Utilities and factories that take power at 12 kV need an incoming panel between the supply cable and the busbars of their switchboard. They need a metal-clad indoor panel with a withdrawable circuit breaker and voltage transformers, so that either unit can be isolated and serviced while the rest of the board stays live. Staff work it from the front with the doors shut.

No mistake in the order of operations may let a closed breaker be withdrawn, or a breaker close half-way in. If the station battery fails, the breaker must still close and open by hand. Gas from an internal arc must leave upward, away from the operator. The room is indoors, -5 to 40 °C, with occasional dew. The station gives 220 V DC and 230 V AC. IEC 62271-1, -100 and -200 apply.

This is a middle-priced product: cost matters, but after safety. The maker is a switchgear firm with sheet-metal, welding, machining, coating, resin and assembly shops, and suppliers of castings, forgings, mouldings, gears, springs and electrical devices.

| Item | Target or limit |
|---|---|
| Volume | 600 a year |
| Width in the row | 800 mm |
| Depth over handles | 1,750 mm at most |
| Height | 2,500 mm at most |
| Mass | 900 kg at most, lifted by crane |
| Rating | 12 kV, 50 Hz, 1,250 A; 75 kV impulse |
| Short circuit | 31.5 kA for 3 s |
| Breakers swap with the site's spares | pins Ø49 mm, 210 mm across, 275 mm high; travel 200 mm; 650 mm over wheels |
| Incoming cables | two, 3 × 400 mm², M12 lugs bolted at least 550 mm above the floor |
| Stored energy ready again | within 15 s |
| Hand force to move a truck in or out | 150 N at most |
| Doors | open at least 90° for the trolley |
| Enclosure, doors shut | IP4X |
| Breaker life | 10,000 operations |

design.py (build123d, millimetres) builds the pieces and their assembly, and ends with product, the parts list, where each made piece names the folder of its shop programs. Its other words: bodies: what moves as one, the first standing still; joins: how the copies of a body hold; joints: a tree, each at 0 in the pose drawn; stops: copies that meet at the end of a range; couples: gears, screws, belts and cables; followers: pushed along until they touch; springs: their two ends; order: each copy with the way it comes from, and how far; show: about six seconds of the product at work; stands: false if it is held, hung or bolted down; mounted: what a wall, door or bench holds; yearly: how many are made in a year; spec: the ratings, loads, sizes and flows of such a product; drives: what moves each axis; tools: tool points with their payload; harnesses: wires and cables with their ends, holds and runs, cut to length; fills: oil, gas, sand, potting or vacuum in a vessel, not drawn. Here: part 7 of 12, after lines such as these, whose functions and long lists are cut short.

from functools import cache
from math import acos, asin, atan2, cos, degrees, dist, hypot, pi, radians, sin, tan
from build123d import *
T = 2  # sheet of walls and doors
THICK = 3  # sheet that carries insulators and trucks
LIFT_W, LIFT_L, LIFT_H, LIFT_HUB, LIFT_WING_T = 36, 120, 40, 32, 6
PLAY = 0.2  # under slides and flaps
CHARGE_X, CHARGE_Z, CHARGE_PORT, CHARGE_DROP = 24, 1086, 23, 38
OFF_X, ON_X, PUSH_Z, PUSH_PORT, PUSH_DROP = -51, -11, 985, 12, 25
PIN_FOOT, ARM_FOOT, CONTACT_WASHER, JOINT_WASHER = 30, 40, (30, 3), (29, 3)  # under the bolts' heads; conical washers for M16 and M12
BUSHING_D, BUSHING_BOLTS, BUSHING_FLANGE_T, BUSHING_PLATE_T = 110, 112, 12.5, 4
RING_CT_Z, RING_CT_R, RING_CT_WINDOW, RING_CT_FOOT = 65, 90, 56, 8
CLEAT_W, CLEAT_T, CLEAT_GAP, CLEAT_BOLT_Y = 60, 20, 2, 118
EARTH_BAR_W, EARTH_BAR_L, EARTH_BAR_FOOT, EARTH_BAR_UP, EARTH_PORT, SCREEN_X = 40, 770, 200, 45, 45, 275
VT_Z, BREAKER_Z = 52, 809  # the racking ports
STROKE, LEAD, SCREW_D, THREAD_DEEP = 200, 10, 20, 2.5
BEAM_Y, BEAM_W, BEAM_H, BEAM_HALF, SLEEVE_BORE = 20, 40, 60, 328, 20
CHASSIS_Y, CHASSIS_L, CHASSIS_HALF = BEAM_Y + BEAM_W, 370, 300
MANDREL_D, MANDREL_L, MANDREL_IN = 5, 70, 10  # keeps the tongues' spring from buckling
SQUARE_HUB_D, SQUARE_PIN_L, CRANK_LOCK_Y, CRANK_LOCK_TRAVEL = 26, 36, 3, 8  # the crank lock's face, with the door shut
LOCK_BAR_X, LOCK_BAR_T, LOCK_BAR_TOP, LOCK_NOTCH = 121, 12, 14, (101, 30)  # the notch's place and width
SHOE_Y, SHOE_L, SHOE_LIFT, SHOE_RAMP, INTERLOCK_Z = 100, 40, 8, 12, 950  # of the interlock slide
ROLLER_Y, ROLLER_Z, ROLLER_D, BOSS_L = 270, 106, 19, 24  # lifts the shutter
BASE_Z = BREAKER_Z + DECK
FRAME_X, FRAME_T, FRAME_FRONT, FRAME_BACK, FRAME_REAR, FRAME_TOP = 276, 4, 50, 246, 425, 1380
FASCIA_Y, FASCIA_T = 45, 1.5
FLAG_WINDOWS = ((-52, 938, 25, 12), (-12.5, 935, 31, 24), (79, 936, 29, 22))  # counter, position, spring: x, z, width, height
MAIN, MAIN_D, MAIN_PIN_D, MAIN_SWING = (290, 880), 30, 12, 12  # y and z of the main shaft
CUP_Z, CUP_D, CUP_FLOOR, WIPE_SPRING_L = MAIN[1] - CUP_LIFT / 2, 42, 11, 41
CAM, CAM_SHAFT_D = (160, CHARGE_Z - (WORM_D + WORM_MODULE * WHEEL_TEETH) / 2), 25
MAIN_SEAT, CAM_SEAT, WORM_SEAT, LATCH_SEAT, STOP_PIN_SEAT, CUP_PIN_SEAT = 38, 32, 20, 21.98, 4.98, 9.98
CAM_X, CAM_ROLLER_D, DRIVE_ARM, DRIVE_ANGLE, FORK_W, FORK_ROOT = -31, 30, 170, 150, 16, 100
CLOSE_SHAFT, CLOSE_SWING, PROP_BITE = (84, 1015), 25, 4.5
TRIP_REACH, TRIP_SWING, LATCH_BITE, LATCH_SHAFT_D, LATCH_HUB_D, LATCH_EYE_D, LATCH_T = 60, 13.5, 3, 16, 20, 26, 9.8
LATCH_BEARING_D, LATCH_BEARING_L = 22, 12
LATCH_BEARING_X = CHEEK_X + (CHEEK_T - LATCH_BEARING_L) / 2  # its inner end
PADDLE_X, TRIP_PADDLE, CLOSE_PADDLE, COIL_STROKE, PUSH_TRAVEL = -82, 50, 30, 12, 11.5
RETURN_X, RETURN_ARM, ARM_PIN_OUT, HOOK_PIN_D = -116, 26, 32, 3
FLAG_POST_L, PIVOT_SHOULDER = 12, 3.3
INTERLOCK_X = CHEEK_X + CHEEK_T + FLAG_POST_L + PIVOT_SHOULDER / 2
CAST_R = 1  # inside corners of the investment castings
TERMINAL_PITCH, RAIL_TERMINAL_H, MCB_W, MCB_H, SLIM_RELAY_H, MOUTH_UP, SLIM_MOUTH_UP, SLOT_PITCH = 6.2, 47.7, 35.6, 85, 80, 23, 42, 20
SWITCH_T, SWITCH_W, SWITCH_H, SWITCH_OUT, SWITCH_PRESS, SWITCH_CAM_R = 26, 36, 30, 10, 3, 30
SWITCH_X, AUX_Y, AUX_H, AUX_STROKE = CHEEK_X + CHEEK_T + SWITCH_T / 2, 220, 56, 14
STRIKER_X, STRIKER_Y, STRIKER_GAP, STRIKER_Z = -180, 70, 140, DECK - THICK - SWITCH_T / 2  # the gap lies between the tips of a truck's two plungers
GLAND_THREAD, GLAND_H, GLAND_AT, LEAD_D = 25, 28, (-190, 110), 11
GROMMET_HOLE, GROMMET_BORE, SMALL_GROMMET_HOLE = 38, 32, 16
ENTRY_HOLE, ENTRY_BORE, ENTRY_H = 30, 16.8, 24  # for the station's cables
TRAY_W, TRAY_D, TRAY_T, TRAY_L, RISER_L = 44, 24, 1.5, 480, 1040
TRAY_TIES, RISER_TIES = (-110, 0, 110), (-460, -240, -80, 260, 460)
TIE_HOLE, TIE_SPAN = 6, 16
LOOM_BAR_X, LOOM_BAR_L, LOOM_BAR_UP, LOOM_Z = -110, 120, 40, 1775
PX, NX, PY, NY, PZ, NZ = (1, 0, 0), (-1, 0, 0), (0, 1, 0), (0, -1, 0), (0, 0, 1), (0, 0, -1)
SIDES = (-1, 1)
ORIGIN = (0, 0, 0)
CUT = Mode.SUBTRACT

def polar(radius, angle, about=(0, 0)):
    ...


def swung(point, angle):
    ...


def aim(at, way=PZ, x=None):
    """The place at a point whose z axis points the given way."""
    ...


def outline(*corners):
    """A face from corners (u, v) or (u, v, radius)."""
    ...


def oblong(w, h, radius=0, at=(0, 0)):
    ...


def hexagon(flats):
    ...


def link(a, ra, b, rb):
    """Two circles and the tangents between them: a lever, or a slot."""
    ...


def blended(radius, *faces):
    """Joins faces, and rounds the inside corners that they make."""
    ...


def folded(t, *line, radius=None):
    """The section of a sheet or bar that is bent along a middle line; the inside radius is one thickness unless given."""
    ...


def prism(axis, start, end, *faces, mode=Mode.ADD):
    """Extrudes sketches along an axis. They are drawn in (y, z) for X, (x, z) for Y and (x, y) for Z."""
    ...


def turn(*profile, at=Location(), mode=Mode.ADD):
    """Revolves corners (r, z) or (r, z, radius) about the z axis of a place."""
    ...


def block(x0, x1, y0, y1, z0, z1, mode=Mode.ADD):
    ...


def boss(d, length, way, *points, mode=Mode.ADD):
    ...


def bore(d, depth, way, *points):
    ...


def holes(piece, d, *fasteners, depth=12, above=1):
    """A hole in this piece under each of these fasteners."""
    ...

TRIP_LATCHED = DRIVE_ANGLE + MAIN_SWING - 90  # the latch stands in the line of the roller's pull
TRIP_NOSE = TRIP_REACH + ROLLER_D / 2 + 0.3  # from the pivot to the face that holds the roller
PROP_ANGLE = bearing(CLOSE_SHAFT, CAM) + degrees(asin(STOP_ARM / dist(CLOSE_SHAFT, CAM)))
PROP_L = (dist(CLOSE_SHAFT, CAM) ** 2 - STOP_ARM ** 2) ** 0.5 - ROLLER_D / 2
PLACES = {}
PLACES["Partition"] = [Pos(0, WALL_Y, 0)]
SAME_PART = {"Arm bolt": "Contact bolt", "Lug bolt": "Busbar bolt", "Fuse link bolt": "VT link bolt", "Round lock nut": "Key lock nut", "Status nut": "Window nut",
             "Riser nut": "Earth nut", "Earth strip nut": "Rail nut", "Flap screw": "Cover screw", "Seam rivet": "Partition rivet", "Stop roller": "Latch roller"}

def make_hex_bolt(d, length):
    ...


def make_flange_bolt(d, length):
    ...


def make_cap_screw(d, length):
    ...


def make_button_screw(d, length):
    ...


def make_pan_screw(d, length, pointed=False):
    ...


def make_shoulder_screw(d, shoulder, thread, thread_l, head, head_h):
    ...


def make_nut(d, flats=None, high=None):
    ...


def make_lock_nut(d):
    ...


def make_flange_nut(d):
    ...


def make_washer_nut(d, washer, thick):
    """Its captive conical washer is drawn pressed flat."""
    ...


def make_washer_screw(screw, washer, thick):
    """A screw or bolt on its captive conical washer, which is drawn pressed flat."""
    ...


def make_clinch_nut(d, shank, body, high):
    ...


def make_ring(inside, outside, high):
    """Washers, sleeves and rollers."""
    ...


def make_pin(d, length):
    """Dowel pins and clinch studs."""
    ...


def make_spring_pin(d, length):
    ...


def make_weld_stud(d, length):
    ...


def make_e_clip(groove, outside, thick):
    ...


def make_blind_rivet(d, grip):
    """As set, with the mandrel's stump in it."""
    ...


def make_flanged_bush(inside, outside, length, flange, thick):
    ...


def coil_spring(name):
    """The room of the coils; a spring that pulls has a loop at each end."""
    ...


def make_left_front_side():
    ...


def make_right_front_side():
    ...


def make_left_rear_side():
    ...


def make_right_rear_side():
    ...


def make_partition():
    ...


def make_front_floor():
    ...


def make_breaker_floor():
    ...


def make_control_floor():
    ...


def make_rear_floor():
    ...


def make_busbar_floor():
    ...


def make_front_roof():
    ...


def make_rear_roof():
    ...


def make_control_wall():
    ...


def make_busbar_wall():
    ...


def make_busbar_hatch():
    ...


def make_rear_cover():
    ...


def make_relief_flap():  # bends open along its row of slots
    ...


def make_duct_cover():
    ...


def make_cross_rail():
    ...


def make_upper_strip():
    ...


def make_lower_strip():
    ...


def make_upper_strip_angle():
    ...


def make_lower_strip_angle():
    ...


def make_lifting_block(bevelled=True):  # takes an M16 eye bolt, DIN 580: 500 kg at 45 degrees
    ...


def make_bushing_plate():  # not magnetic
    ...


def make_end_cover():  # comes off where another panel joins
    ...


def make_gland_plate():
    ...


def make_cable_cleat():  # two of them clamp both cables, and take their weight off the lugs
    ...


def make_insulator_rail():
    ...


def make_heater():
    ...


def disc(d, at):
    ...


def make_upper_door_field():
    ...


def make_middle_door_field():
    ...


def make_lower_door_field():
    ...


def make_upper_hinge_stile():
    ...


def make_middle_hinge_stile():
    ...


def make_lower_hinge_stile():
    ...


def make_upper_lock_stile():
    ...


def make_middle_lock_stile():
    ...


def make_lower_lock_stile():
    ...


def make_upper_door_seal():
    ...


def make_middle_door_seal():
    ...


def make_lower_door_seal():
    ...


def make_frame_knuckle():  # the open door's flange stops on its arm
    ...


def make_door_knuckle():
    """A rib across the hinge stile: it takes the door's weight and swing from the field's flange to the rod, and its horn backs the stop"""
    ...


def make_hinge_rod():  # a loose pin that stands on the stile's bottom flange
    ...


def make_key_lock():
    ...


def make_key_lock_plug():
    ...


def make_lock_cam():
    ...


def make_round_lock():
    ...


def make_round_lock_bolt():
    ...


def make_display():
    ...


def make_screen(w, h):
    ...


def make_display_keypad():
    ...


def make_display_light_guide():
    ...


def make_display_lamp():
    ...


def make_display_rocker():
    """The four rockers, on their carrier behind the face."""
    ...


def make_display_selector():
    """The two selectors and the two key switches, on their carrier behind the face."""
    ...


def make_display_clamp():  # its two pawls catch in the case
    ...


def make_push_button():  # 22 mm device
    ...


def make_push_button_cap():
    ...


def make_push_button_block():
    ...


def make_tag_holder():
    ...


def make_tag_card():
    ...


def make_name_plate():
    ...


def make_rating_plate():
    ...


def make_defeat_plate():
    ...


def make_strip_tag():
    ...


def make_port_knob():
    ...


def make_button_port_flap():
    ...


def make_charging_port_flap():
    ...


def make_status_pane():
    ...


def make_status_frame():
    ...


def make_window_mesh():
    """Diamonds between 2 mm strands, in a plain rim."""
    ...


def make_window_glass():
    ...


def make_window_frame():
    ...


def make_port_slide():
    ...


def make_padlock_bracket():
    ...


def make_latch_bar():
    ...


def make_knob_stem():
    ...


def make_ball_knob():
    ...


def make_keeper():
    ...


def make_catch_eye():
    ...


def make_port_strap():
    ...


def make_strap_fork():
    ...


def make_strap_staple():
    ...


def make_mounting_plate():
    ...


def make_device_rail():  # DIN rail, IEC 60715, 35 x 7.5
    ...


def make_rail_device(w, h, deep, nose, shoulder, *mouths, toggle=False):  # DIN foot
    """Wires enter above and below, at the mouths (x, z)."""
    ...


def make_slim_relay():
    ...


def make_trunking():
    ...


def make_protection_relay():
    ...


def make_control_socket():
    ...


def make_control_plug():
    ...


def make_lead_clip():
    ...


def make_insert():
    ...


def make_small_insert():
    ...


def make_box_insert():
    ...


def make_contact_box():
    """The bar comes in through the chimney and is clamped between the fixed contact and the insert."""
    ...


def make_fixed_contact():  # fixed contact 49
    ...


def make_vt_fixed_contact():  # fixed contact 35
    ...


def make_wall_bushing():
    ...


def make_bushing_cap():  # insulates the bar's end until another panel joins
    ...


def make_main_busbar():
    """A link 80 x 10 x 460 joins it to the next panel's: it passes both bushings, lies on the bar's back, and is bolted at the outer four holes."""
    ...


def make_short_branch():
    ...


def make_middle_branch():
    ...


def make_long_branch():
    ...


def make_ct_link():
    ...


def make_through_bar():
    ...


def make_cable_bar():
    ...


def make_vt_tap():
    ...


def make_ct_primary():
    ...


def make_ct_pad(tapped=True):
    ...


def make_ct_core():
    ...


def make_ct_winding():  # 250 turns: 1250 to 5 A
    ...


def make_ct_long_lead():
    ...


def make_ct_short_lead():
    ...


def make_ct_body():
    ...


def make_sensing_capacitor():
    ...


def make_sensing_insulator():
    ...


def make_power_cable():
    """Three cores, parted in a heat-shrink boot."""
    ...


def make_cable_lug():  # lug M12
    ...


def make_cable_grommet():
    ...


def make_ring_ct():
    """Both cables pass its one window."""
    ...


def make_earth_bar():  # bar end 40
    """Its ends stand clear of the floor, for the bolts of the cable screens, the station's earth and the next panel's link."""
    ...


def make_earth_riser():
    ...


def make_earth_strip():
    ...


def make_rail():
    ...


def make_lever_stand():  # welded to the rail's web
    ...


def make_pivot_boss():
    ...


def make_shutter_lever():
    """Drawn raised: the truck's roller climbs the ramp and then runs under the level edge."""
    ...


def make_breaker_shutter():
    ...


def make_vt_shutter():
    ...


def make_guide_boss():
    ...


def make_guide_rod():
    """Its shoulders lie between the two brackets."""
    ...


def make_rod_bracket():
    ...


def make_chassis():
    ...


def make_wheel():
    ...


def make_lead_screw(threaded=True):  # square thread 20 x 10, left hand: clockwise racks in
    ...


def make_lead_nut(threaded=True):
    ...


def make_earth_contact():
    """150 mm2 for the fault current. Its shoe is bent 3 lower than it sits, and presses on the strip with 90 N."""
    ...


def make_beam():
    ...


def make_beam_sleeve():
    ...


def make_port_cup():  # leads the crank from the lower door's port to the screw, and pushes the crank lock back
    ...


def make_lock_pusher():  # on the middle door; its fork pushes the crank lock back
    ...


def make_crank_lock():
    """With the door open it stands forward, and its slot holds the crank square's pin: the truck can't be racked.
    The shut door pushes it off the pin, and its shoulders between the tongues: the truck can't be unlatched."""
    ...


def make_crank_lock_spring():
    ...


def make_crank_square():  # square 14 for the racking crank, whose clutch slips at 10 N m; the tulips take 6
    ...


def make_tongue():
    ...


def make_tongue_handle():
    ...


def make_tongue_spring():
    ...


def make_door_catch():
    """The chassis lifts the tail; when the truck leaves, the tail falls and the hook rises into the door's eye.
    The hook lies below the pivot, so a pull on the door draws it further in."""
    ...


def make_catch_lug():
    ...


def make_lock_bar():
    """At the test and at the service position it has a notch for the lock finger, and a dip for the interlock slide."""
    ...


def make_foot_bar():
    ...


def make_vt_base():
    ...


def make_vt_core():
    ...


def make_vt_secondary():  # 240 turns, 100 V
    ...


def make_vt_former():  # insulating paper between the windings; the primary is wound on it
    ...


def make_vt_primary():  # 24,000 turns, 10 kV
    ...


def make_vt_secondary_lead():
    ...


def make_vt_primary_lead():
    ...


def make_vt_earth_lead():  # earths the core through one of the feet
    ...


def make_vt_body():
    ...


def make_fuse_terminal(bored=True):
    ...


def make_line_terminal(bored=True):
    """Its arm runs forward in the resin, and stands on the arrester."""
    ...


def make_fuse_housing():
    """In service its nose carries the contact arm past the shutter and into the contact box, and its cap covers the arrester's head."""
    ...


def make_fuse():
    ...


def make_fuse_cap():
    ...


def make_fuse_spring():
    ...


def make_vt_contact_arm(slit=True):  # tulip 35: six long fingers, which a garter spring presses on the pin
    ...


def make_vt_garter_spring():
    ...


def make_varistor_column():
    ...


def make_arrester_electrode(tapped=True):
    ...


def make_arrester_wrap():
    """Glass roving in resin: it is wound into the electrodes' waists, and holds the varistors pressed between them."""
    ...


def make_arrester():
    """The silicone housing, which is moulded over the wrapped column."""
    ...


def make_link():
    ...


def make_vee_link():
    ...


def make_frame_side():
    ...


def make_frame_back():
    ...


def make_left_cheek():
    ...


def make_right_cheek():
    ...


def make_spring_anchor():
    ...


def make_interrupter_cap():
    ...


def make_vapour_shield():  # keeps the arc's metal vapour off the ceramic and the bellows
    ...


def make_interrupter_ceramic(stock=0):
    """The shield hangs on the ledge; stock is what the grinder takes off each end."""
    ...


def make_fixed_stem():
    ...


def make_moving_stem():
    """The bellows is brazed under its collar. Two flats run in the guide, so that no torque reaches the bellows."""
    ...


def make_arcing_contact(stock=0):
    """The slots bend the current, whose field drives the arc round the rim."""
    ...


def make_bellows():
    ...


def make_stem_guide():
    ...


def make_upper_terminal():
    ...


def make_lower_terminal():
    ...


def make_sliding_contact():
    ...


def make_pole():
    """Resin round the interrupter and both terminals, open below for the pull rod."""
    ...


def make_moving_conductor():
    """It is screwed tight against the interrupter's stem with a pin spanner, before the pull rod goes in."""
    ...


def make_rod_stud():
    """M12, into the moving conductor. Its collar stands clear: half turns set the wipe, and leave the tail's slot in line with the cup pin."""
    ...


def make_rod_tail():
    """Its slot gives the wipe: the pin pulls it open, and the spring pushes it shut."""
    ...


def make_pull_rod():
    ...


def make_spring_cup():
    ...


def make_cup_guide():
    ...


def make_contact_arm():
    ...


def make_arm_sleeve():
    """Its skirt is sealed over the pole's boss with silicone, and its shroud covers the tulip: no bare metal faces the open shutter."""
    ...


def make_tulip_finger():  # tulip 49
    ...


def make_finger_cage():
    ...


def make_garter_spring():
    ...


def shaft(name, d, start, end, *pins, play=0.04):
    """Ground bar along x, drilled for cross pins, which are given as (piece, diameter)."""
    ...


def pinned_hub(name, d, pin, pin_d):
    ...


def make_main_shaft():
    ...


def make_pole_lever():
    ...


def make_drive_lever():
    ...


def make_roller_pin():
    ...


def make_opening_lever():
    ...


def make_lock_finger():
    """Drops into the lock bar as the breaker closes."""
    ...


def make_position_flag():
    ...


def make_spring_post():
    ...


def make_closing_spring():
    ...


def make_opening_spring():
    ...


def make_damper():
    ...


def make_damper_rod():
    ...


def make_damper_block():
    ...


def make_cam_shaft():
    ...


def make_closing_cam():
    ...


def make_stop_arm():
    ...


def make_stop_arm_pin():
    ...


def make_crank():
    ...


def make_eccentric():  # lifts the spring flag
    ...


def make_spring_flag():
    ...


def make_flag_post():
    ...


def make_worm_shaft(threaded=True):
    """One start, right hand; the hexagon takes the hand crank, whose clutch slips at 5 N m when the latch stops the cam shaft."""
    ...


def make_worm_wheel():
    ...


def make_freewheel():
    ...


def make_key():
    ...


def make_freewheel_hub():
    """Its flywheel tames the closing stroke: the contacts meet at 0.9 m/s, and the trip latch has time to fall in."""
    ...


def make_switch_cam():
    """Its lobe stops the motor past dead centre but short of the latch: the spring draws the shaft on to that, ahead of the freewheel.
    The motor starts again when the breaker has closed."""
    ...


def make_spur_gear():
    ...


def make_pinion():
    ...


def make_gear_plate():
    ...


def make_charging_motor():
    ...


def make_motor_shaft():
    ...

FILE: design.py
# ================================================================ latches and fascia
def latch_shaft(name, end):  # h6 for needle bearings HK1612
    return shaft(name, LATCH_SHAFT_D, RETURN_X - 6, end, ("Latch pin", 4), ("Return arm", 4), ("Interlock pin", 4), play=0.01)


def make_trip_shaft():
    return latch_shaft("Trip shaft", LATCH_BEARING_X + LATCH_BEARING_L + 2)


def make_closing_shaft():
    return latch_shaft("Closing shaft", round(INTERLOCK_X) + 6)

def coil_paddle(name, reach, angle):
    """A latch's hub runs on to the left bearing, and carries the arm that its coil strikes."""
    x, r = PLACES[name][0].position.X, LATCH_HUB_D / 2
    length = LATCH_BEARING_X + x - PLAY
    collar, near, far = r + CAST_R, x - PADDLE_X - LATCH_T / 2, x - PADDLE_X + LATCH_T / 2
    turn((0, 0), (collar, 0), (collar, LATCH_T / 2), (r, LATCH_T / 2, CAST_R), (r, near, CAST_R), (collar, near), (collar, far), (r, far, CAST_R),
         (r, length), (0, length), at=aim(ORIGIN, NX))
    arm = blended(4, disc(2 * collar, (0, 0)), link((0, 0), 5, polar(reach + 8, angle), 5))
    prism("X", PADDLE_X - x - LATCH_T / 2, PADDLE_X - x + LATCH_T / 2, arm)
    pinned_hub(name, LATCH_SHAFT_D, "Latch pin", 4)


def make_trip_latch(stock=0):
    """A hook over the latch roller. Its face is an arc about the pivot, so the roller's pull of 3.7 kN neither opens nor shuts it."""
    nose, throat, eye = TRIP_NOSE, ROLLER_D / 2 + 1.5, LATCH_EYE_D / 2
    with BuildPart() as latch:
        with BuildSketch(Plane.YZ):
            add(outline((-eye, -eye, eye - 1), (eye + 3, -eye, eye - 1), (throat + 16, 50, 30), (throat + 16, nose + 14, 18), (6, nose + 28, 10), (4, 118, 2.5),
                        (-LATCH_BITE, 118, 2), (-LATCH_BITE, TRIP_REACH), (throat, TRIP_REACH), (throat, 44, 10), (-eye, eye, eye - 1)))
            add(disc(2 * (nose - stock), (0, 0)) & oblong(2 * throat, 30, at=(0, nose)), mode=CUT)
            fillet(vertices().sort_by_distance((throat, nose))[0], 4.2)
        extrude(amount=LATCH_T / 2, both=True)
        coil_paddle("Trip latch", TRIP_PADDLE, 90 - TRIP_LATCHED)
    return latch.part


def make_closing_latch(stock=0):
    """A prop that stops the cam shaft past dead centre, with a tail for the button. Its face is an arc about the pivot."""
    with BuildPart() as latch:
        prop = outline(*[swung(corner, PROP_ANGLE) for corner in ((0, -PROP_BITE), (PROP_L + 2, -PROP_BITE), (PROP_L + 2, 6), (0, 10))]) & disc(2 * (PROP_L + stock), (0, 0))
        prism("X", -LATCH_T / 2, LATCH_T / 2, blended(7, link((0, 0), LATCH_EYE_D / 2, (0, PUSH_Z - CLOSE_SHAFT[1]), 5), prop.face()))
        coil_paddle("Closing latch", CLOSE_PADDLE, 90)
    return latch.part


def make_interlock_slide():
    """Between the test and the service position the lock bar lifts it behind the closing shaft's pin, and the breaker can't be closed."""
    shoe, sole = SHOE_L / 2, BREAKER_Z + LOCK_BAR_TOP - SHOE_LIFT - INTERLOCK_Z
    nose, top = CLOSE_SHAFT[0] + 3 - SHOE_Y, CLOSE_SHAFT[1] - ARM_PIN_OUT - 1.5 - INTERLOCK_Z
    with BuildPart() as slide:
        prism("X", -THICK / 2, THICK / 2, outline((-shoe, sole, 3), (shoe, sole, 3), (shoe, sole + 30, 10), (-nose, sole + 50, 10), (-nose, top - 12, 5), (nose + 8, top, 5),
                                                  (nose, top), (nose, sole + 50, 10), (-shoe, sole + 30, 10)))
        prism("X", -THICK / 2, THICK / 2, link((0, 0.85), 4.15, (0, -SHOE_LIFT - 0.85), 4.15), mode=CUT)
    return slide.part


def make_trip_spring():
    return coil_spring("Trip spring")


def make_return_spring():
    return coil_spring("Return spring")


def make_hook_pin():
    with BuildPart() as pin:
        turn((0, 0), (1.2, 0), (HOOK_PIN_D / 2, 1), (HOOK_PIN_D / 2, 25), (2.6, 25), (2.6, 27, 1.5), (0, 27))
    return pin.part


def make_release_coil():
    with BuildPart() as coil:
        prism("Z", 0, 56, oblong(36, 36, 2))
        bore(6.2, 10, PZ, ORIGIN)
        bore(14.2, 28 + COIL_STROKE, PZ, (0, 0, 10))
        holes("Release coil", 4, "Coil screw", depth=17)
    return coil.part


def make_coil_plunger():
    with BuildPart() as plunger:
        turn((0, -4), (3, -4), (3, 10 + COIL_STROKE), (7, 10 + COIL_STROKE), (7, 38 + COIL_STROKE), (0, 38 + COIL_STROKE))
    return plunger.part


def make_fascia():
    middle, x = (BASE_Z + FRAME_TOP) / 2, FRAME_X + FRAME_T + FASCIA_T / 2
    with BuildPart() as fascia:
        prism("Z", BASE_Z + 6 - middle, FRAME_TOP - middle, folded(FASCIA_T, (-x, 25), (-x, FASCIA_T / 2), (x, FASCIA_T / 2), (x, 25)))
        prism("Y", 0, FASCIA_T, disc(24, (CHARGE_X, CHARGE_Z - middle)), *[oblong(w, h, 1, (at, z - middle)) for at, z, w, h in FLAG_WINDOWS], mode=CUT)
        holes("Fascia", 19, "Open button", "Close button")
        holes("Fascia", 5.5, "Fascia screw", "Guide screw")
        holes("Fascia", 3.4, "Counter screw")
    return fascia.part


def make_button_guide():
    seats = [(s * (ON_X - OFF_X) / 2, 0, 0) for s in SIDES]
    with BuildPart() as guide:
        block(-45, 45, 0, 26, -12, 13)
        for d, depth in ((18.5, 4 - FASCIA_T + PUSH_TRAVEL), (12.5, 23), (8.2, 26)):
            bore(d, depth, PY, *seats)
        holes("Button guide", 5, "Guide screw", depth=16)
    return guide.part


def push_rod(reach):
    length = reach - FASCIA_Y - 4
    with BuildPart() as rod:
        turn((0, -16), (9, -16, 1), (9, 0), (4, 0), (4, 23.5), (3, 23.5), (3, 24.25), (4, 24.25), (4, length), (0, length))
    return rod.part


def make_open_button():
    return push_rod(140)


def make_close_button():
    return push_rod(CLOSE_SHAFT[0] - 7.2)


def make_button_spring():
    return coil_spring("Button spring")


def make_counter():
    with BuildPart() as counter:
        prism("Z", 0, 34, oblong(32, 22, 1))
        prism("Z", 0, 5, oblong(14, 40, 2))
        holes("Counter", 3, "Counter screw")
    return counter.part


def make_flag_pane():
    with BuildPart() as pane:
        prism("Z", 0, T, oblong(134, 36, 2))
    return pane.part


def make_hole_plug(hole, wall):
    r = hole / 2
    with BuildPart() as plug:
        turn((0, 0), (r - 1.4, 0), (r - 1.4, -7), (r - 0.4, -7), (r + 0.5, -wall - 0.6), (r + 0.5, -wall), (r - 0.05, -wall), (r - 0.05, 0), (r + 2, 0), (r + 1.5, 1.5), (0, 1.5))
    return plug.part


# ================================================================ switches and the ways of the wiring
def switch_case(name, screw, high):
    with BuildPart() as case:
        prism("Z", SWITCH_OUT, SWITCH_OUT + high, oblong(SWITCH_T, SWITCH_W, 2))
        boss(12, 4, NZ, (0, 0, SWITCH_OUT))
        bore(6.1, high, PZ, ORIGIN)
        holes(name, 4, screw, depth=20)
    return case.part


def make_limit_switch():
    return switch_case("Limit switch", "Position switch screw", SWITCH_H)


def make_auxiliary_switch():
    return switch_case("Auxiliary switch", "Cheek switch screw", AUX_H)


def make_plunger(length):
    with BuildPart() as plunger:
        turn((0, 0), (3, 0, 2.9), (3, length), (0, length))
    return plunger.part


def make_striker():
    """Its horns meet the position switches at both ends of the stroke."""
    near = STRIKER_Y - CHASSIS_Y
    far = near + STRIKER_GAP + STROKE
    with BuildPart() as bar:
        prism("X", -4, 4, outline((0, -16), (far + 12, -16, 2), (far + 12, 14, 2), (far, 14), (far, -4, 2), (near, -4, 2), (near, 14), (0, 14)))
    return bar.part


def tray(name, length, ties):
    """A channel on the side sheet; the loom is tied round the edge of its lower or rear flange."""
    y, z = (TRAY_W - TRAY_T) / 2, TRAY_T / 2
    with BuildPart() as channel:
        prism("X", -length / 2, length / 2, folded(TRAY_T, (-y, TRAY_D), (-y, z), (y, z), (y, TRAY_D)))
        holes(name, 4.9, "Tray rivet")
        bore(TIE_HOLE, 2 * TRAY_T, PY, *[(x, y - TRAY_T, TRAY_D - 12) for x in ties])
    return channel.part


def make_wire_tray():
    return tray("Wire tray", TRAY_L, TRAY_TIES)


def make_riser_tray():
    return tray("Riser tray", RISER_L, RISER_TIES)


def make_loom_bar():
    x, foot, top = LOOM_BAR_L / 2, T / 2, LOOM_BAR_UP - T / 2
    with BuildPart() as bar:
        prism("Y", -6, 6, folded(T, (-x - 14, foot), (-x, foot), (-x, top), (x, top), (x, foot), (x + 14, foot)))
    return bar.part


@cache
def make_grommet(hole, inside, wall, lip=2.5):
    r, foot = hole / 2, -wall - lip
    with BuildPart() as grommet:
        turn((inside / 2, foot, 1), (r + lip, foot, 1), (r + lip, -wall), (r, -wall), (r, 0), (r + lip, 0), (r + lip, lip, 1), (inside / 2, lip, 1))
    return grommet.part


def make_floor_bush():
    r = ENTRY_HOLE / 2
    with BuildPart() as bush:
        turn((0, -T), (r + 0.2, -T), (r + 0.2, 0), (r + 4, 0), (r + 4, 3), (r - 1, 8), (r - 3, ENTRY_H, 1), (0, ENTRY_H))
        Hole(ENTRY_BORE / 2)
    return bush.part


def make_lead_gland():  # gland M25
    with BuildPart() as gland:
        turn((0, -8), (GLAND_THREAD / 2, -8), (GLAND_THREAD / 2, 12), (14.5, 12), (14.5, GLAND_H, 5), (0, GLAND_H))
        for z in (0, 12):
            prism("Z", z, z + 6, hexagon(30))
        Hole(LEAD_D / 2)
    return gland.part


def places_of(piece):
    return [place for use in (piece, *[use for use in SAME_PART if SAME_PART[use] == piece]) for place in PLACES[use]]


def placed(name, piece):
    return [place * piece for place in places_of(name)]


if __name__ == "__main__":
    assembly = Compound(children=[
        *placed("Partition", make_partition()),  # Partition
        *placed("Left front side", make_left_front_side()),  # Left front side
        *placed("Right front side", make_right_front_side()),  # Right front side
        *placed("Left rear side", make_left_rear_side()),  # Left rear side
        *placed("Right rear side", make_right_rear_side()),  # Right rear side
        *placed("Front floor", make_front_floor()),  # Front floor
        *placed("Breaker floor", make_breaker_floor()),  # Breaker floor
        *placed("Control floor", make_control_floor()),  # Control floor
        *placed("Control wall", make_control_wall()),  # Control wall
        *placed("Rear floor", make_rear_floor()),  # Rear floor
        *placed("Busbar floor", make_busbar_floor()),  # Busbar floor
        *placed("Busbar wall", make_busbar_wall()),  # Busbar wall
        *placed("Busbar hatch", make_busbar_hatch()),  # Busbar hatch
        *placed("Front roof", make_front_roof()),  # Front roof
        *placed("Rear roof", make_rear_roof()),  # Rear roof
        *placed("Relief flap", make_relief_flap()),  # Relief flap
        *placed("Shear screw", make_pan_screw(6, 10)),  # Shear screw
        *placed("Roof nut", make_clinch_nut(6, 8.7, 11, 4)),  # Roof nut
        *placed("Rear cover", make_rear_cover()),  # Rear cover
        *placed("Cover screw", make_pan_screw(6.3, 13, pointed=True)),  # Cover screw
        *placed("Duct cover", make_duct_cover()),  # Duct cover
        *placed("Duct rivet", make_blind_rivet(6.4, 2 * T)),  # Duct rivet
        *placed("Cross rail", make_cross_rail()),  # Cross rail
        *placed("Cross rail rivet", make_blind_rivet(6.4, 2 * T)),  # Cross rail rivet
        *placed("Upper strip", make_upper_strip()),  # Upper strip
        *placed("Lower strip", make_lower_strip()),  # Lower strip
        *placed("Upper strip angle", make_upper_strip_angle()),  # Upper strip angle
        *placed("Lower strip angle", make_lower_strip_angle()),  # Lower strip angle
        *placed("Angle rivet", make_blind_rivet(6.4, T + THICK)),  # Angle rivet
        *placed("Strip screw", make_button_screw(6, 10)),  # Strip screw
        *placed("Strip tag", make_strip_tag()),  # Strip tag
        *placed("Lead clip screw", make_pan_screw(6, 12)),  # Lead clip screw
        *placed("Lead clip", make_lead_clip()),  # Lead clip
        *placed("Lead clip nut", make_nut(6)),  # Lead clip nut
        *placed("Lifting block", make_lifting_block()),  # Lifting block
        *placed("Lifting rivet", make_blind_rivet(6.4, 2 * T + LIFT_WING_T)),  # Lifting rivet
        *placed("Bushing plate", make_bushing_plate()),  # Bushing plate
        *placed("End cover", make_end_cover()),  # End cover
        *placed("End cover screw", make_button_screw(5, 8)),  # End cover screw
        *placed("Bushing plate rivet", make_blind_rivet(6.4, T + BUSHING_PLATE_T)),  # Bushing plate rivet
        *placed("Partition rivet", make_blind_rivet(6.4, 2 * T + THICK)),  # Partition rivet
        *placed("Side rivet", make_blind_rivet(6.4, 2 * T)),  # Side rivet
        *placed("Bearer rivet", make_blind_rivet(6.4, T + THICK)),  # Bearer rivet
        *placed("Floor rivet", make_blind_rivet(6.4, T + THICK)),  # Floor rivet
        *placed("Busbar floor rivet", make_blind_rivet(6.4, 2 * THICK)),  # Busbar floor rivet
        *placed("Control wall rivet", make_blind_rivet(6.4, 2 * T)),  # Control wall rivet
        *placed("Contact box", make_contact_box()),  # Contact box
        *placed("Box insert", make_box_insert()),  # Box insert
        *placed("Box bolt", make_flange_bolt(6, 20)),  # Box bolt
        *placed("Fixed contact", make_fixed_contact()),  # Fixed contact
        *placed("VT fixed contact", make_vt_fixed_contact()),  # VT fixed contact
        *placed("Contact bolt", make_washer_screw(make_cap_screw(16, 65), *CONTACT_WASHER)),  # Contact bolt
        *placed("VT contact bolt", make_cap_screw(16, 60)),  # VT contact bolt
        *placed("Wall bushing", make_wall_bushing()),  # Wall bushing
        *placed("Bushing bolt", make_flange_bolt(6, 16)),  # Bushing bolt
        *placed("Bushing cap", make_bushing_cap()),  # Bushing cap
        *placed("Main busbar", make_main_busbar()),  # Main busbar
        *placed("Short branch", make_short_branch()),  # Short branch
        *placed("Middle branch", make_middle_branch()),  # Middle branch
        *placed("Long branch", make_long_branch()),  # Long branch
        *placed("Busbar bolt", make_flange_bolt(12, 50)),  # Busbar bolt
        *placed("Tap bolt", make_flange_bolt(12, 40)),  # Tap bolt
        *placed("Joint nut", make_washer_nut(12, *JOINT_WASHER)),  # Joint nut
        *placed("CT body", make_ct_body()),  # CT body
        *placed("CT primary", make_ct_primary()),  # CT primary
        *placed("CT pad", make_ct_pad()),  # CT pad
        *placed("CT core", make_ct_core()),  # CT core
        *placed("CT winding", make_ct_winding()),  # CT winding
        *placed("CT insert", make_insert()),  # CT insert
        *placed("CT terminal", make_small_insert()),  # CT terminal
        *placed("CT long lead", make_ct_long_lead()),  # CT long lead
        *placed("CT short lead", make_ct_short_lead()),  # CT short lead
        *placed("CT bolt", make_hex_bolt(10, 20)),  # CT bolt
        *placed("Pad bolt", make_washer_screw(make_hex_bolt(12, 30), *JOINT_WASHER)),  # Pad bolt
        *placed("CT link", make_ct_link()),  # CT link
        *placed("Through bar", make_through_bar()),  # Through bar
        *placed("Cable bar", make_cable_bar()),  # Cable bar
        *placed("VT tap", make_vt_tap()),  # VT tap
        *placed("Insulator rail", make_insulator_rail()),  # Insulator rail
        *placed("Sensing insulator", make_sensing_insulator()),  # Sensing insulator
        *placed("Insulator insert", make_insert()),  # Insulator insert
        *placed("Sensing capacitor", make_sensing_capacitor()),  # Sensing capacitor
        *placed("Sensing terminal", make_small_insert()),  # Sensing terminal
        *placed("Insulator foot bolt", make_hex_bolt(10, 20)),  # Insulator foot bolt
        *placed("Insulator head bolt", make_hex_bolt(10, 25)),  # Insulator head bolt
        *placed("Power cable", make_power_cable()),  # Power cable
        *placed("Cable grommet", make_cable_grommet()),  # Cable grommet
        *placed("Cable lug", make_cable_lug()),  # Cable lug
        *placed("Gland plate", make_gland_plate()),  # Gland plate
        *placed("Gland stud", make_pin(6, 12)),  # Gland stud
        *placed("Cable cleat", make_cable_cleat()),  # Cable cleat
        *placed("Cleat bolt", make_flange_bolt(8, 80)),  # Cleat bolt
        *placed("Ring CT pillar", make_nut(6, 13, RING_CT_Z - CLEAT_T - T - THICK)),  # Ring CT pillar
        *placed("Ring CT", make_ring_ct()),  # Ring CT
        *placed("Ring CT screw", make_flange_bolt(6, 40)),  # Ring CT screw
        *placed("Earth bar", make_earth_bar()),  # Earth bar
        *placed("Earth riser", make_earth_riser()),  # Earth riser
        *placed("Earth stud", make_pin(8, 30)),  # Earth stud
        *placed("Earth nut", make_flange_nut(8)),  # Earth nut
        *placed("Earth port plug", make_hole_plug(EARTH_PORT, T)),  # Earth port plug
        *placed("Earth strip", make_earth_strip()),  # Earth strip
        *placed("Earth strip stud", make_pin(6, 20)),  # Earth strip stud
        *placed("Riser bolt", make_hex_bolt(8, 30)),  # Riser bolt
        *placed("Heater", make_heater()),  # Heater
        *placed("Heater rivet", make_blind_rivet(6.4, 2 * T)),  # Heater rivet
        *placed("Rail", make_rail()),  # Rail
        *placed("Rail stud", make_pin(6, 12)),  # Rail stud
        *placed("Rail nut", make_flange_nut(6)),  # Rail nut
        *placed("Lever stand", make_lever_stand()),  # Lever stand
        *placed("Stand boss", make_pivot_boss()),  # Stand boss
        *placed("Lever pivot", make_shoulder_screw(10, 6, 8, 13, 16, 7)),  # Lever pivot
        *placed("Shutter pin", make_shoulder_screw(10, 6, 8, 13, 16, 7)),  # Shutter pin
        *placed("Shutter pin nut", make_lock_nut(8)),  # Shutter pin nut
        *placed("Shutter lever", make_shutter_lever()),  # Shutter lever
        *placed("Breaker shutter", make_breaker_shutter()),  # Breaker shutter
        *placed("VT shutter", make_vt_shutter()),  # VT shutter
        *placed("Guide rod", make_guide_rod()),  # Guide rod
        *placed("Guide boss", make_guide_boss()),  # Guide boss
        *placed("Rod bracket", make_rod_bracket()),  # Rod bracket
        *placed("Bracket bolt", make_flange_bolt(6, 10)),  # Bracket bolt
        *placed("Chassis", make_chassis()),  # Chassis
        *placed("Wheel", make_wheel()),  # Wheel
        *placed("Axle", make_shoulder_screw(10, 16, 8, 13, 16, 7)),  # Axle
        *placed("Axle nut", make_lock_nut(8)),  # Axle nut
        *placed("Lead screw", make_lead_screw()),  # Lead screw
        *placed("Lead nut", make_lead_nut()),  # Lead nut
        *placed("Stop nut", make_flange_nut(12)),  # Stop nut
        *placed("Lead nut screw", make_button_screw(8, 16)),  # Lead nut screw
        *placed("Earth contact", make_earth_contact()),  # Earth contact
        *placed("Earth contact bolt", make_flange_bolt(6, 10)),  # Earth contact bolt
        *placed("Beam", make_beam()),  # Beam
        *placed("Beam sleeve", make_beam_sleeve()),  # Beam sleeve
        *placed("Screw bush", make_flanged_bush(14, SLEEVE_BORE, 14, 26, 3)),  # Screw bush
        *placed("Port cup", make_port_cup()),  # Port cup
        *placed("Crank square", make_crank_square()),  # Crank square
        *placed("Square pin", make_spring_pin(5, SQUARE_PIN_L)),  # Square pin
        *placed("Crank lock", make_crank_lock()),  # Crank lock
        *placed("Crank lock spring", make_crank_lock_spring()),  # Crank lock spring
        *placed("Lock pusher", make_lock_pusher()),  # Lock pusher
        *placed("Tongue", make_tongue()),  # Tongue
        *placed("Tongue handle", make_tongue_handle()),  # Tongue handle
        *placed("Tongue screw", make_shoulder_screw(8, 10.3, 6, 9, 13, 3.1)),  # Tongue screw
        *placed("Tongue spring", make_tongue_spring()),  # Tongue spring
        *placed("Spring mandrel", make_spring_pin(MANDREL_D, MANDREL_L)),  # Spring mandrel
        *placed("Door catch", make_door_catch()),  # Door catch
        *placed("Catch lug", make_catch_lug()),  # Catch lug
        *placed("Catch pivot", make_shoulder_screw(8, 3.3, 6, 9, 13, 3.1)),  # Catch pivot
        *placed("Lock bar", make_lock_bar()),  # Lock bar
        *placed("Foot bar", make_foot_bar()),  # Foot bar
        *placed("Foot bolt", make_flange_bolt(12, 16)),  # Foot bolt
        *placed("Roller boss", make_pivot_boss()),  # Roller boss
        *placed("Roller screw", make_shoulder_screw(10, 10, 8, 13, 16, 7)),  # Roller screw
        *placed("Shutter roller", make_ring(10.05, ROLLER_D, 9.8)),  # Shutter roller
        *placed("Frame side", make_frame_side()),  # Frame side
        *placed("Frame back", make_frame_back()),  # Frame back
        *placed("Left cheek", make_left_cheek()),  # Left cheek
        *placed("Right cheek", make_right_cheek()),  # Right cheek
        *placed("Spring anchor", make_spring_anchor()),  # Spring anchor
        *placed("Pole", make_pole()),  # Pole
        *placed("Cup guide", make_cup_guide()),  # Cup guide
        *placed("Pole insert", make_insert()),  # Pole insert
        *placed("Pole bolt", make_hex_bolt(10, 20)),  # Pole bolt
        *placed("Upper terminal", make_upper_terminal()),  # Upper terminal
        *placed("Lower terminal", make_lower_terminal()),  # Lower terminal
        *placed("Fixed stem", make_fixed_stem()),  # Fixed stem
        *placed("Moving stem", make_moving_stem()),  # Moving stem
        *placed("Interrupter cap", make_interrupter_cap()),  # Interrupter cap
        *placed("Interrupter ceramic", make_interrupter_ceramic()),  # Interrupter ceramic
        *placed("Vapour shield", make_vapour_shield()),  # Vapour shield
        *placed("Arcing contact", make_arcing_contact()),  # Arcing contact
        *placed("Bellows", make_bellows()),  # Bellows
        *placed("Stem guide", make_stem_guide()),  # Stem guide
        *placed("Bottle bolt", make_cap_screw(12, 40)),  # Bottle bolt
        *placed("Sliding contact", make_sliding_contact()),  # Sliding contact
        *placed("Moving conductor", make_moving_conductor()),  # Moving conductor
        *placed("Rod stud", make_rod_stud()),  # Rod stud
        *placed("Spring cup", make_spring_cup()),  # Spring cup
        *placed("Rod tail", make_rod_tail()),  # Rod tail
        *placed("Contact spring", make_ring(16, 32, WIPE_SPRING_L)),  # Contact spring
        *placed("Pull rod", make_pull_rod()),  # Pull rod
        *placed("Contact arm", make_contact_arm()),  # Contact arm
        *placed("Arm sleeve", make_arm_sleeve()),  # Arm sleeve
        *placed("Finger cage", make_finger_cage()),  # Finger cage
        *placed("Tulip finger", make_tulip_finger()),  # Tulip finger
        *placed("Garter spring", make_garter_spring()),  # Garter spring
        *placed("Main shaft", make_main_shaft()),  # Main shaft
        *placed("Main bush", make_flanged_bush(MAIN_D, MAIN_SEAT, 20, 46, 4)),  # Main bush
        *placed("Pole lever", make_pole_lever()),  # Pole lever
        *placed("Cup pin", make_pin(10, 60)),  # Cup pin
        *placed("Drive lever", make_drive_lever()),  # Drive lever
        *placed("Opening lever", make_opening_lever()),  # Opening lever
        *placed("Lock finger", make_lock_finger()),  # Lock finger
        *placed("Main shaft pin", make_spring_pin(MAIN_PIN_D, 50)),  # Main shaft pin
        *placed("Cam roller", make_ring(10.05, CAM_ROLLER_D, 15)),  # Cam roller
        *placed("Latch roller", make_ring(10.05, ROLLER_D, 9.8)),  # Latch roller
        *placed("Roller pin", make_roller_pin()),  # Roller pin
        *placed("Position flag", make_position_flag()),  # Position flag
        *placed("Flag screw", make_pan_screw(4, 10)),  # Flag screw
        *placed("Spring post", make_spring_post()),  # Spring post
        *placed("Closing spring", make_closing_spring()),  # Closing spring
        *placed("Opening spring", make_opening_spring()),  # Opening spring
        *placed("Damper", make_damper()),  # Damper
        *placed("Damper rod", make_damper_rod()),  # Damper rod
        *placed("Damper block", make_damper_block()),  # Damper block
        *placed("Damper nut", make_nut(20, 24, 6)),  # Damper nut
        *placed("Cam shaft", make_cam_shaft()),  # Cam shaft
        *placed("Closing cam", make_closing_cam()),  # Closing cam
        *placed("Crank", make_crank()),  # Crank
        *placed("Eccentric", make_eccentric()),  # Eccentric
        *placed("Cam bush", make_flanged_bush(CAM_SHAFT_D, CAM_SEAT, 20, 39, 3.5)),  # Cam bush
        *placed("Stop arm", make_stop_arm()),  # Stop arm
        *placed("Stop arm pin", make_stop_arm_pin()),  # Stop arm pin
        *placed("Cam shaft pin", make_spring_pin(6, 40)),  # Cam shaft pin
        *placed("Worm wheel", make_worm_wheel()),  # Worm wheel
        *placed("Freewheel", make_freewheel()),  # Freewheel
        *placed("Freewheel hub", make_freewheel_hub()),  # Freewheel hub
        *placed("Freewheel key", make_key()),  # Freewheel key
        *placed("Worm shaft", make_worm_shaft()),  # Worm shaft
        *placed("Worm bush", make_flanged_bush(14, WORM_SEAT, 14, 26, 3)),  # Worm bush
        *placed("Gear plate", make_gear_plate()),  # Gear plate
        *placed("Gear plate screw", make_cap_screw(5, 14)),  # Gear plate screw
        *placed("Charging motor", make_charging_motor()),  # Charging motor
        *placed("Motor shaft", make_motor_shaft()),  # Motor shaft
        *placed("Spur gear", make_spur_gear()),  # Spur gear
        *placed("Pinion", make_pinion()),  # Pinion
        *placed("Gear pin", make_spring_pin(4, 24)),  # Gear pin
        *placed("Flag post", make_flag_post()),  # Flag post
        *placed("Flag pivot", make_shoulder_screw(8, PIVOT_SHOULDER, 6, 9, 13, 3.1)),  # Flag pivot
        *placed("Spring flag", make_spring_flag()),  # Spring flag
        *placed("Trip shaft", make_trip_shaft()),  # Trip shaft
        *placed("Closing shaft", make_closing_shaft()),  # Closing shaft
        *placed("Trip latch", make_trip_latch()),  # Trip latch
        *placed("Closing latch", make_closing_latch()),  # Closing latch
        *placed("Latch bearing", make_ring(LATCH_SHAFT_D + 0.03, LATCH_BEARING_D, LATCH_BEARING_L)),  # Latch bearing
        *placed("Latch pin", make_spring_pin(4, LATCH_EYE_D)),  # Latch pin
        *placed("Return arm", make_spring_pin(4, 40)),  # Return arm
        *placed("Latch spacer", make_ring(LATCH_SHAFT_D + 0.1, 22, 3.8)),  # Latch spacer
        *placed("Interlock pin", make_spring_pin(4, 40)),  # Interlock pin
        *placed("Interlock post", make_flag_post()),  # Interlock post
        *placed("Interlock screw", make_shoulder_screw(8, PIVOT_SHOULDER, 6, 9, 13, 3.1)),  # Interlock screw
        *placed("Interlock slide", make_interlock_slide()),  # Interlock slide
        *placed("Trip spring", make_trip_spring()),  # Trip spring
        *placed("Return spring", make_return_spring()),  # Return spring
        *placed("Stop pin", make_pin(5, 20)),  # Stop pin
        *placed("Hook pin", make_hook_pin()),  # Hook pin
        *placed("Release coil", make_release_coil()),  # Release coil
        *placed("Coil plunger", make_coil_plunger()),  # Coil plunger
        *placed("Coil screw", make_cap_screw(4, 14)),  # Coil screw
        *placed("Fascia", make_fascia()),  # Fascia
        *placed("Fascia screw", make_button_screw(5, 8)),  # Fascia screw
        *placed("Button guide", make_button_guide()),  # Button guide
        *placed("Guide screw", make_button_screw(5, 12)),  # Guide screw
        *placed("Open button", make_open_button()),  # Open button
        *placed("Close button", make_close_button()),  # Close button
        *placed("Button spring", make_button_spring()),  # Button spring
        *placed("Button clip", make_e_clip(6, 12, 0.7)),  # Button clip
        *placed("Counter", make_counter()),  # Counter
        *placed("Counter screw", make_pan_screw(3, 6)),  # Counter screw
        *placed("VT base", make_vt_base()),  # VT base
        *placed("VT body", make_vt_body()),  # VT body
        *placed("VT core", make_vt_core()),  # VT core
        *placed("VT secondary", make_vt_secondary()),  # VT secondary
        *placed("VT former", make_vt_former()),  # VT former
        *placed("VT primary", make_vt_primary()),  # VT primary
        *placed("VT earth lead", make_vt_earth_lead()),  # VT earth lead
        *placed("VT insert", make_insert()),  # VT insert
        *placed("VT top insert", make_insert()),  # VT top insert
        *placed("VT terminal", make_small_insert()),  # VT terminal
        *placed("VT secondary lead", make_vt_secondary_lead()),  # VT secondary lead
        *placed("VT primary lead", make_vt_primary_lead()),  # VT primary lead
        *placed("Fuse housing", make_fuse_housing()),  # Fuse housing
        *placed("Housing insert", make_insert()),  # Housing insert
        *placed("Fuse terminal", make_fuse_terminal()),  # Fuse terminal
        *placed("Line terminal", make_line_terminal()),  # Line terminal
        *placed("Fuse", make_fuse()),  # Fuse
        *placed("Fuse spring", make_fuse_spring()),  # Fuse spring
        *placed("VT contact arm", make_vt_contact_arm()),  # VT contact arm
        *placed("VT garter spring", make_vt_garter_spring()),  # VT garter spring
        *placed("Fuse cap", make_fuse_cap()),  # Fuse cap
        *placed("Arrester", make_arrester()),  # Arrester
        *placed("Arrester wrap", make_arrester_wrap()),  # Arrester wrap
        *placed("Varistor column", make_varistor_column()),  # Varistor column
        *placed("Arrester electrode", make_arrester_electrode()),  # Arrester electrode
        *placed("Link", make_link()),  # Link
        *placed("Vee link", make_vee_link()),  # Vee link
        *placed("VT base bolt", make_hex_bolt(10, 20)),  # VT base bolt
        *placed("VT link bolt", make_hex_bolt(10, 20)),  # VT link bolt
        *placed("Arrester stud", make_pin(10, 30)),  # Arrester stud
        *placed("Mounting plate", make_mounting_plate()),  # Mounting plate
        *placed("Device rail", make_device_rail()),  # Device rail
        *placed("Trunking", make_trunking()),  # Trunking
        *placed("Protection relay", make_protection_relay()),  # Protection relay
        *placed("Panel screw", make_pan_screw(4.2, 9.5, pointed=True)),  # Panel screw
        *placed("Rail terminal", make_rail_device(TERMINAL_PITCH, RAIL_TERMINAL_H, 41, 16, 38, (0, MOUTH_UP))),  # Rail terminal
        *placed("Earth terminal", make_rail_device(TERMINAL_PITCH, RAIL_TERMINAL_H, 41, 16, 38, (0, MOUTH_UP))),  # Earth terminal
        *placed("Miniature breaker", make_rail_device(MCB_W, MCB_H, 62, 45, 44, *[(s * MCB_W / 4, MOUTH_UP) for s in SIDES], toggle=True)),  # Miniature breaker
        *placed("Interface relay", make_slim_relay()),  # Interface relay
        *placed("Anti-pump relay", make_slim_relay()),  # Anti-pump relay
        *placed("End stop", make_rail_device(8, 45, 28, 20, 22)),  # End stop
        *placed("Control socket", make_control_socket()),  # Control socket
        *placed("Control plug", make_control_plug()),  # Control plug
        *placed("Socket screw", make_pan_screw(4.2, 9.5, pointed=True)),  # Socket screw
        *placed("Lower door field", make_lower_door_field()),  # Lower door field
        *placed("Lower hinge stile", make_lower_hinge_stile()),  # Lower hinge stile
        *placed("Lower lock stile", make_lower_lock_stile()),  # Lower lock stile
        *placed("Middle door field", make_middle_door_field()),  # Middle door field
        *placed("Middle hinge stile", make_middle_hinge_stile()),  # Middle hinge stile
        *placed("Middle lock stile", make_middle_lock_stile()),  # Middle lock stile
        *placed("Upper door field", make_upper_door_field()),  # Upper door field

        *placed("Upper hinge stile", make_upper_hinge_stile()),  # Upper hinge stile
        *placed("Upper lock stile", make_upper_lock_stile()),  # Upper lock stile
        *placed("Hinge rod", make_hinge_rod()),  # Hinge rod
        *placed("Frame knuckle", make_frame_knuckle()),  # Frame knuckle
        *placed("Door knuckle", make_door_knuckle()),  # Door knuckle
        *placed("Knuckle screw", make_cap_screw(6, 14)),  # Knuckle screw
        *placed("Key lock", make_key_lock()),  # Key lock
        *placed("Key lock plug", make_key_lock_plug()),  # Key lock plug
        *placed("Key lock nut", make_nut(22, 27, 5)),  # Key lock nut
        *placed("Lock cam", make_lock_cam()),  # Lock cam
        *placed("Lock cam screw", make_pan_screw(5, 10)),  # Lock cam screw
        *placed("Round lock", make_round_lock()),  # Round lock
        *placed("Round lock bolt", make_round_lock_bolt()),  # Round lock bolt
        *placed("Display", make_display()),  # Display
        *placed("Small screen", make_screen(69, 121)),  # Small screen
        *placed("Large screen", make_screen(97, 162)),  # Large screen
        *placed("Display keypad", make_display_keypad()),  # Display keypad
        *placed("Display light guide", make_display_light_guide()),  # Display light guide
        *placed("Green lamp", make_display_lamp()),  # Green lamp
        *placed("Red lamp", make_display_lamp()),  # Red lamp
        *placed("Display rocker", make_display_rocker()),  # Display rocker
        *placed("Display selector", make_display_selector()),  # Display selector
        *placed("Display clamp", make_display_clamp()),  # Display clamp
        *placed("Push button", make_push_button()),  # Push button
        *placed("Push button cap", make_push_button_cap()),  # Push button cap
        *placed("Push button block", make_push_button_block()),  # Push button block
        *placed("Push button nut", make_nut(22, 28, 6)),  # Push button nut
        *placed("Tag holder", make_tag_holder()),  # Tag holder
        *placed("Tag card", make_tag_card()),  # Tag card
        *placed("Name plate", make_name_plate()),  # Name plate
        *placed("Rating plate", make_rating_plate()),  # Rating plate
        *placed("Defeat plate", make_defeat_plate()),  # Defeat plate
        *placed("Plate rivet", make_blind_rivet(3.2, T + 1)),  # Plate rivet
        *placed("Port knob", make_port_knob()),  # Port knob
        *placed("Button port flap", make_button_port_flap()),  # Button port flap
        *placed("Charging port flap", make_charging_port_flap()),  # Charging port flap
        *placed("Port flap screw", make_pan_screw(4, 10)),  # Port flap screw
        *placed("Status pane", make_status_pane()),  # Status pane
        *placed("Status frame", make_status_frame()),  # Status frame
        *placed("Status stud", make_weld_stud(6, 12)),  # Status stud
        *placed("Window mesh", make_window_mesh()),  # Window mesh
        *placed("Window glass", make_window_glass()),  # Window glass
        *placed("Window frame", make_window_frame()),  # Window frame
        *placed("Window stud", make_weld_stud(6, 16)),  # Window stud
        *placed("Window nut", make_nut(6)),  # Window nut
        *placed("Port slide", make_port_slide()),  # Port slide
        *placed("Latch bar", make_latch_bar()),  # Latch bar
        *placed("Slide stud", make_weld_stud(6, 12)),  # Slide stud
        *placed("Slide sleeve", make_ring(7.6, 10, THICK + 2 * PLAY)),  # Slide sleeve
        *placed("Slide nut", make_flange_nut(6)),  # Slide nut
        *placed("Knob stem", make_knob_stem()),  # Knob stem
        *placed("Ball knob", make_ball_knob()),  # Ball knob
        *placed("Keeper", make_keeper()),  # Keeper
        *placed("Keeper screw", make_cap_screw(5, 12)),  # Keeper screw
        *placed("Padlock bracket", make_padlock_bracket()),  # Padlock bracket
        *placed("Padlock bracket screw", make_pan_screw(4, 10)),  # Padlock bracket screw
        *placed("Padlock bracket nut", make_nut(4)),  # Padlock bracket nut
        *placed("Catch eye", make_catch_eye()),  # Catch eye
        *placed("Catch eye screw", make_pan_screw(6, 6)),  # Catch eye screw
        *placed("Defeat screw", make_pan_screw(5, 6)),  # Defeat screw
        *placed("Defeat nut", make_clinch_nut(5, 6.4, 8.7, 2)),  # Defeat nut
        *placed("Port strap", make_port_strap()),  # Port strap
        *placed("Strap fork", make_strap_fork()),  # Strap fork
        *placed("Strap pin", make_spring_pin(3, 36)),  # Strap pin
        *placed("Strap staple", make_strap_staple()),  # Strap staple
        *placed("Lower door seal", make_lower_door_seal()),  # Lower door seal
        *placed("Middle door seal", make_middle_door_seal()),  # Middle door seal
        *placed("Upper door seal", make_upper_door_seal()),  # Upper door seal
        *placed("Limit switch", make_limit_switch()),  # Limit switch
        *placed("Limit plunger", make_plunger(SWITCH_H - 2 * SWITCH_PRESS)),  # Limit plunger
        *placed("Auxiliary switch", make_auxiliary_switch()),  # Auxiliary switch
        *placed("Auxiliary plunger", make_plunger(AUX_H - AUX_STROKE)),  # Auxiliary plunger
        *placed("Position switch screw", make_pan_screw(4, 12)),  # Position switch screw
        *placed("Cheek switch screw", make_cap_screw(4, 16)),  # Cheek switch screw
        *placed("Striker", make_striker()),  # Striker
        *placed("Switch cam", make_switch_cam()),  # Switch cam
        *placed("Hole plug", make_hole_plug(32, FRAME_T)),  # Hole plug
        *placed("Flag pane", make_flag_pane()),  # Flag pane
        *placed("Terminal screw", make_pan_screw(5, 10)),  # Terminal screw
        *placed("Wire tray", make_wire_tray()),  # Wire tray
        *placed("Riser tray", make_riser_tray()),  # Riser tray
        *placed("Tray rivet", make_blind_rivet(4.8, T + TRAY_T)),  # Tray rivet
        *placed("Grommet", make_grommet(GROMMET_HOLE, GROMMET_BORE, T)),  # Grommet
        *placed("Partition grommet", make_grommet(GROMMET_HOLE, GROMMET_BORE, THICK)),  # Partition grommet
        *placed("Deck grommet", make_grommet(SMALL_GROMMET_HOLE, 8, THICK)),  # Deck grommet
        *placed("Floor bush", make_floor_bush()),  # Floor bush
        *placed("Lead gland", make_lead_gland()),  # Lead gland
        *placed("Loom bar", make_loom_bar()),  # Loom bar
        *placed("Braid stud", make_weld_stud(6, 12)),  # Braid stud
        *placed("Post stud", make_pin(6, 12)),  # Post stud
        *placed("Braid nut", make_flange_nut(6)),  # Braid nut
    ])


# ================================================================ pieces
PITCH = {3: 0.5, 4: 0.7, 5: 0.8, 6: 1, 8: 1.25, 10: 1.5, 12: 1.75, 16: 2}
STEEL = 0.00785  # grams a cubic millimetre
DOOR_PAINT, RESIN = "#e8eae9 paint", "#8c2f1e plastic"


def thread(is_male, d, start, end, pitch=None):
    return {"male": is_male, "d": d, "pitch": pitch or PITCH[d], "from": [round(v, 2) for v in start], "to": [round(v, 2) for v in end]}


def male(d, z0, z1, pitch=None):
    return thread(True, d, (0, 0, z0), (0, 0, z1), pitch)


def female(d, z0, z1, pitch=None, at=(0, 0)):
    return thread(False, d, (*at, z0), (*at, z1), pitch)
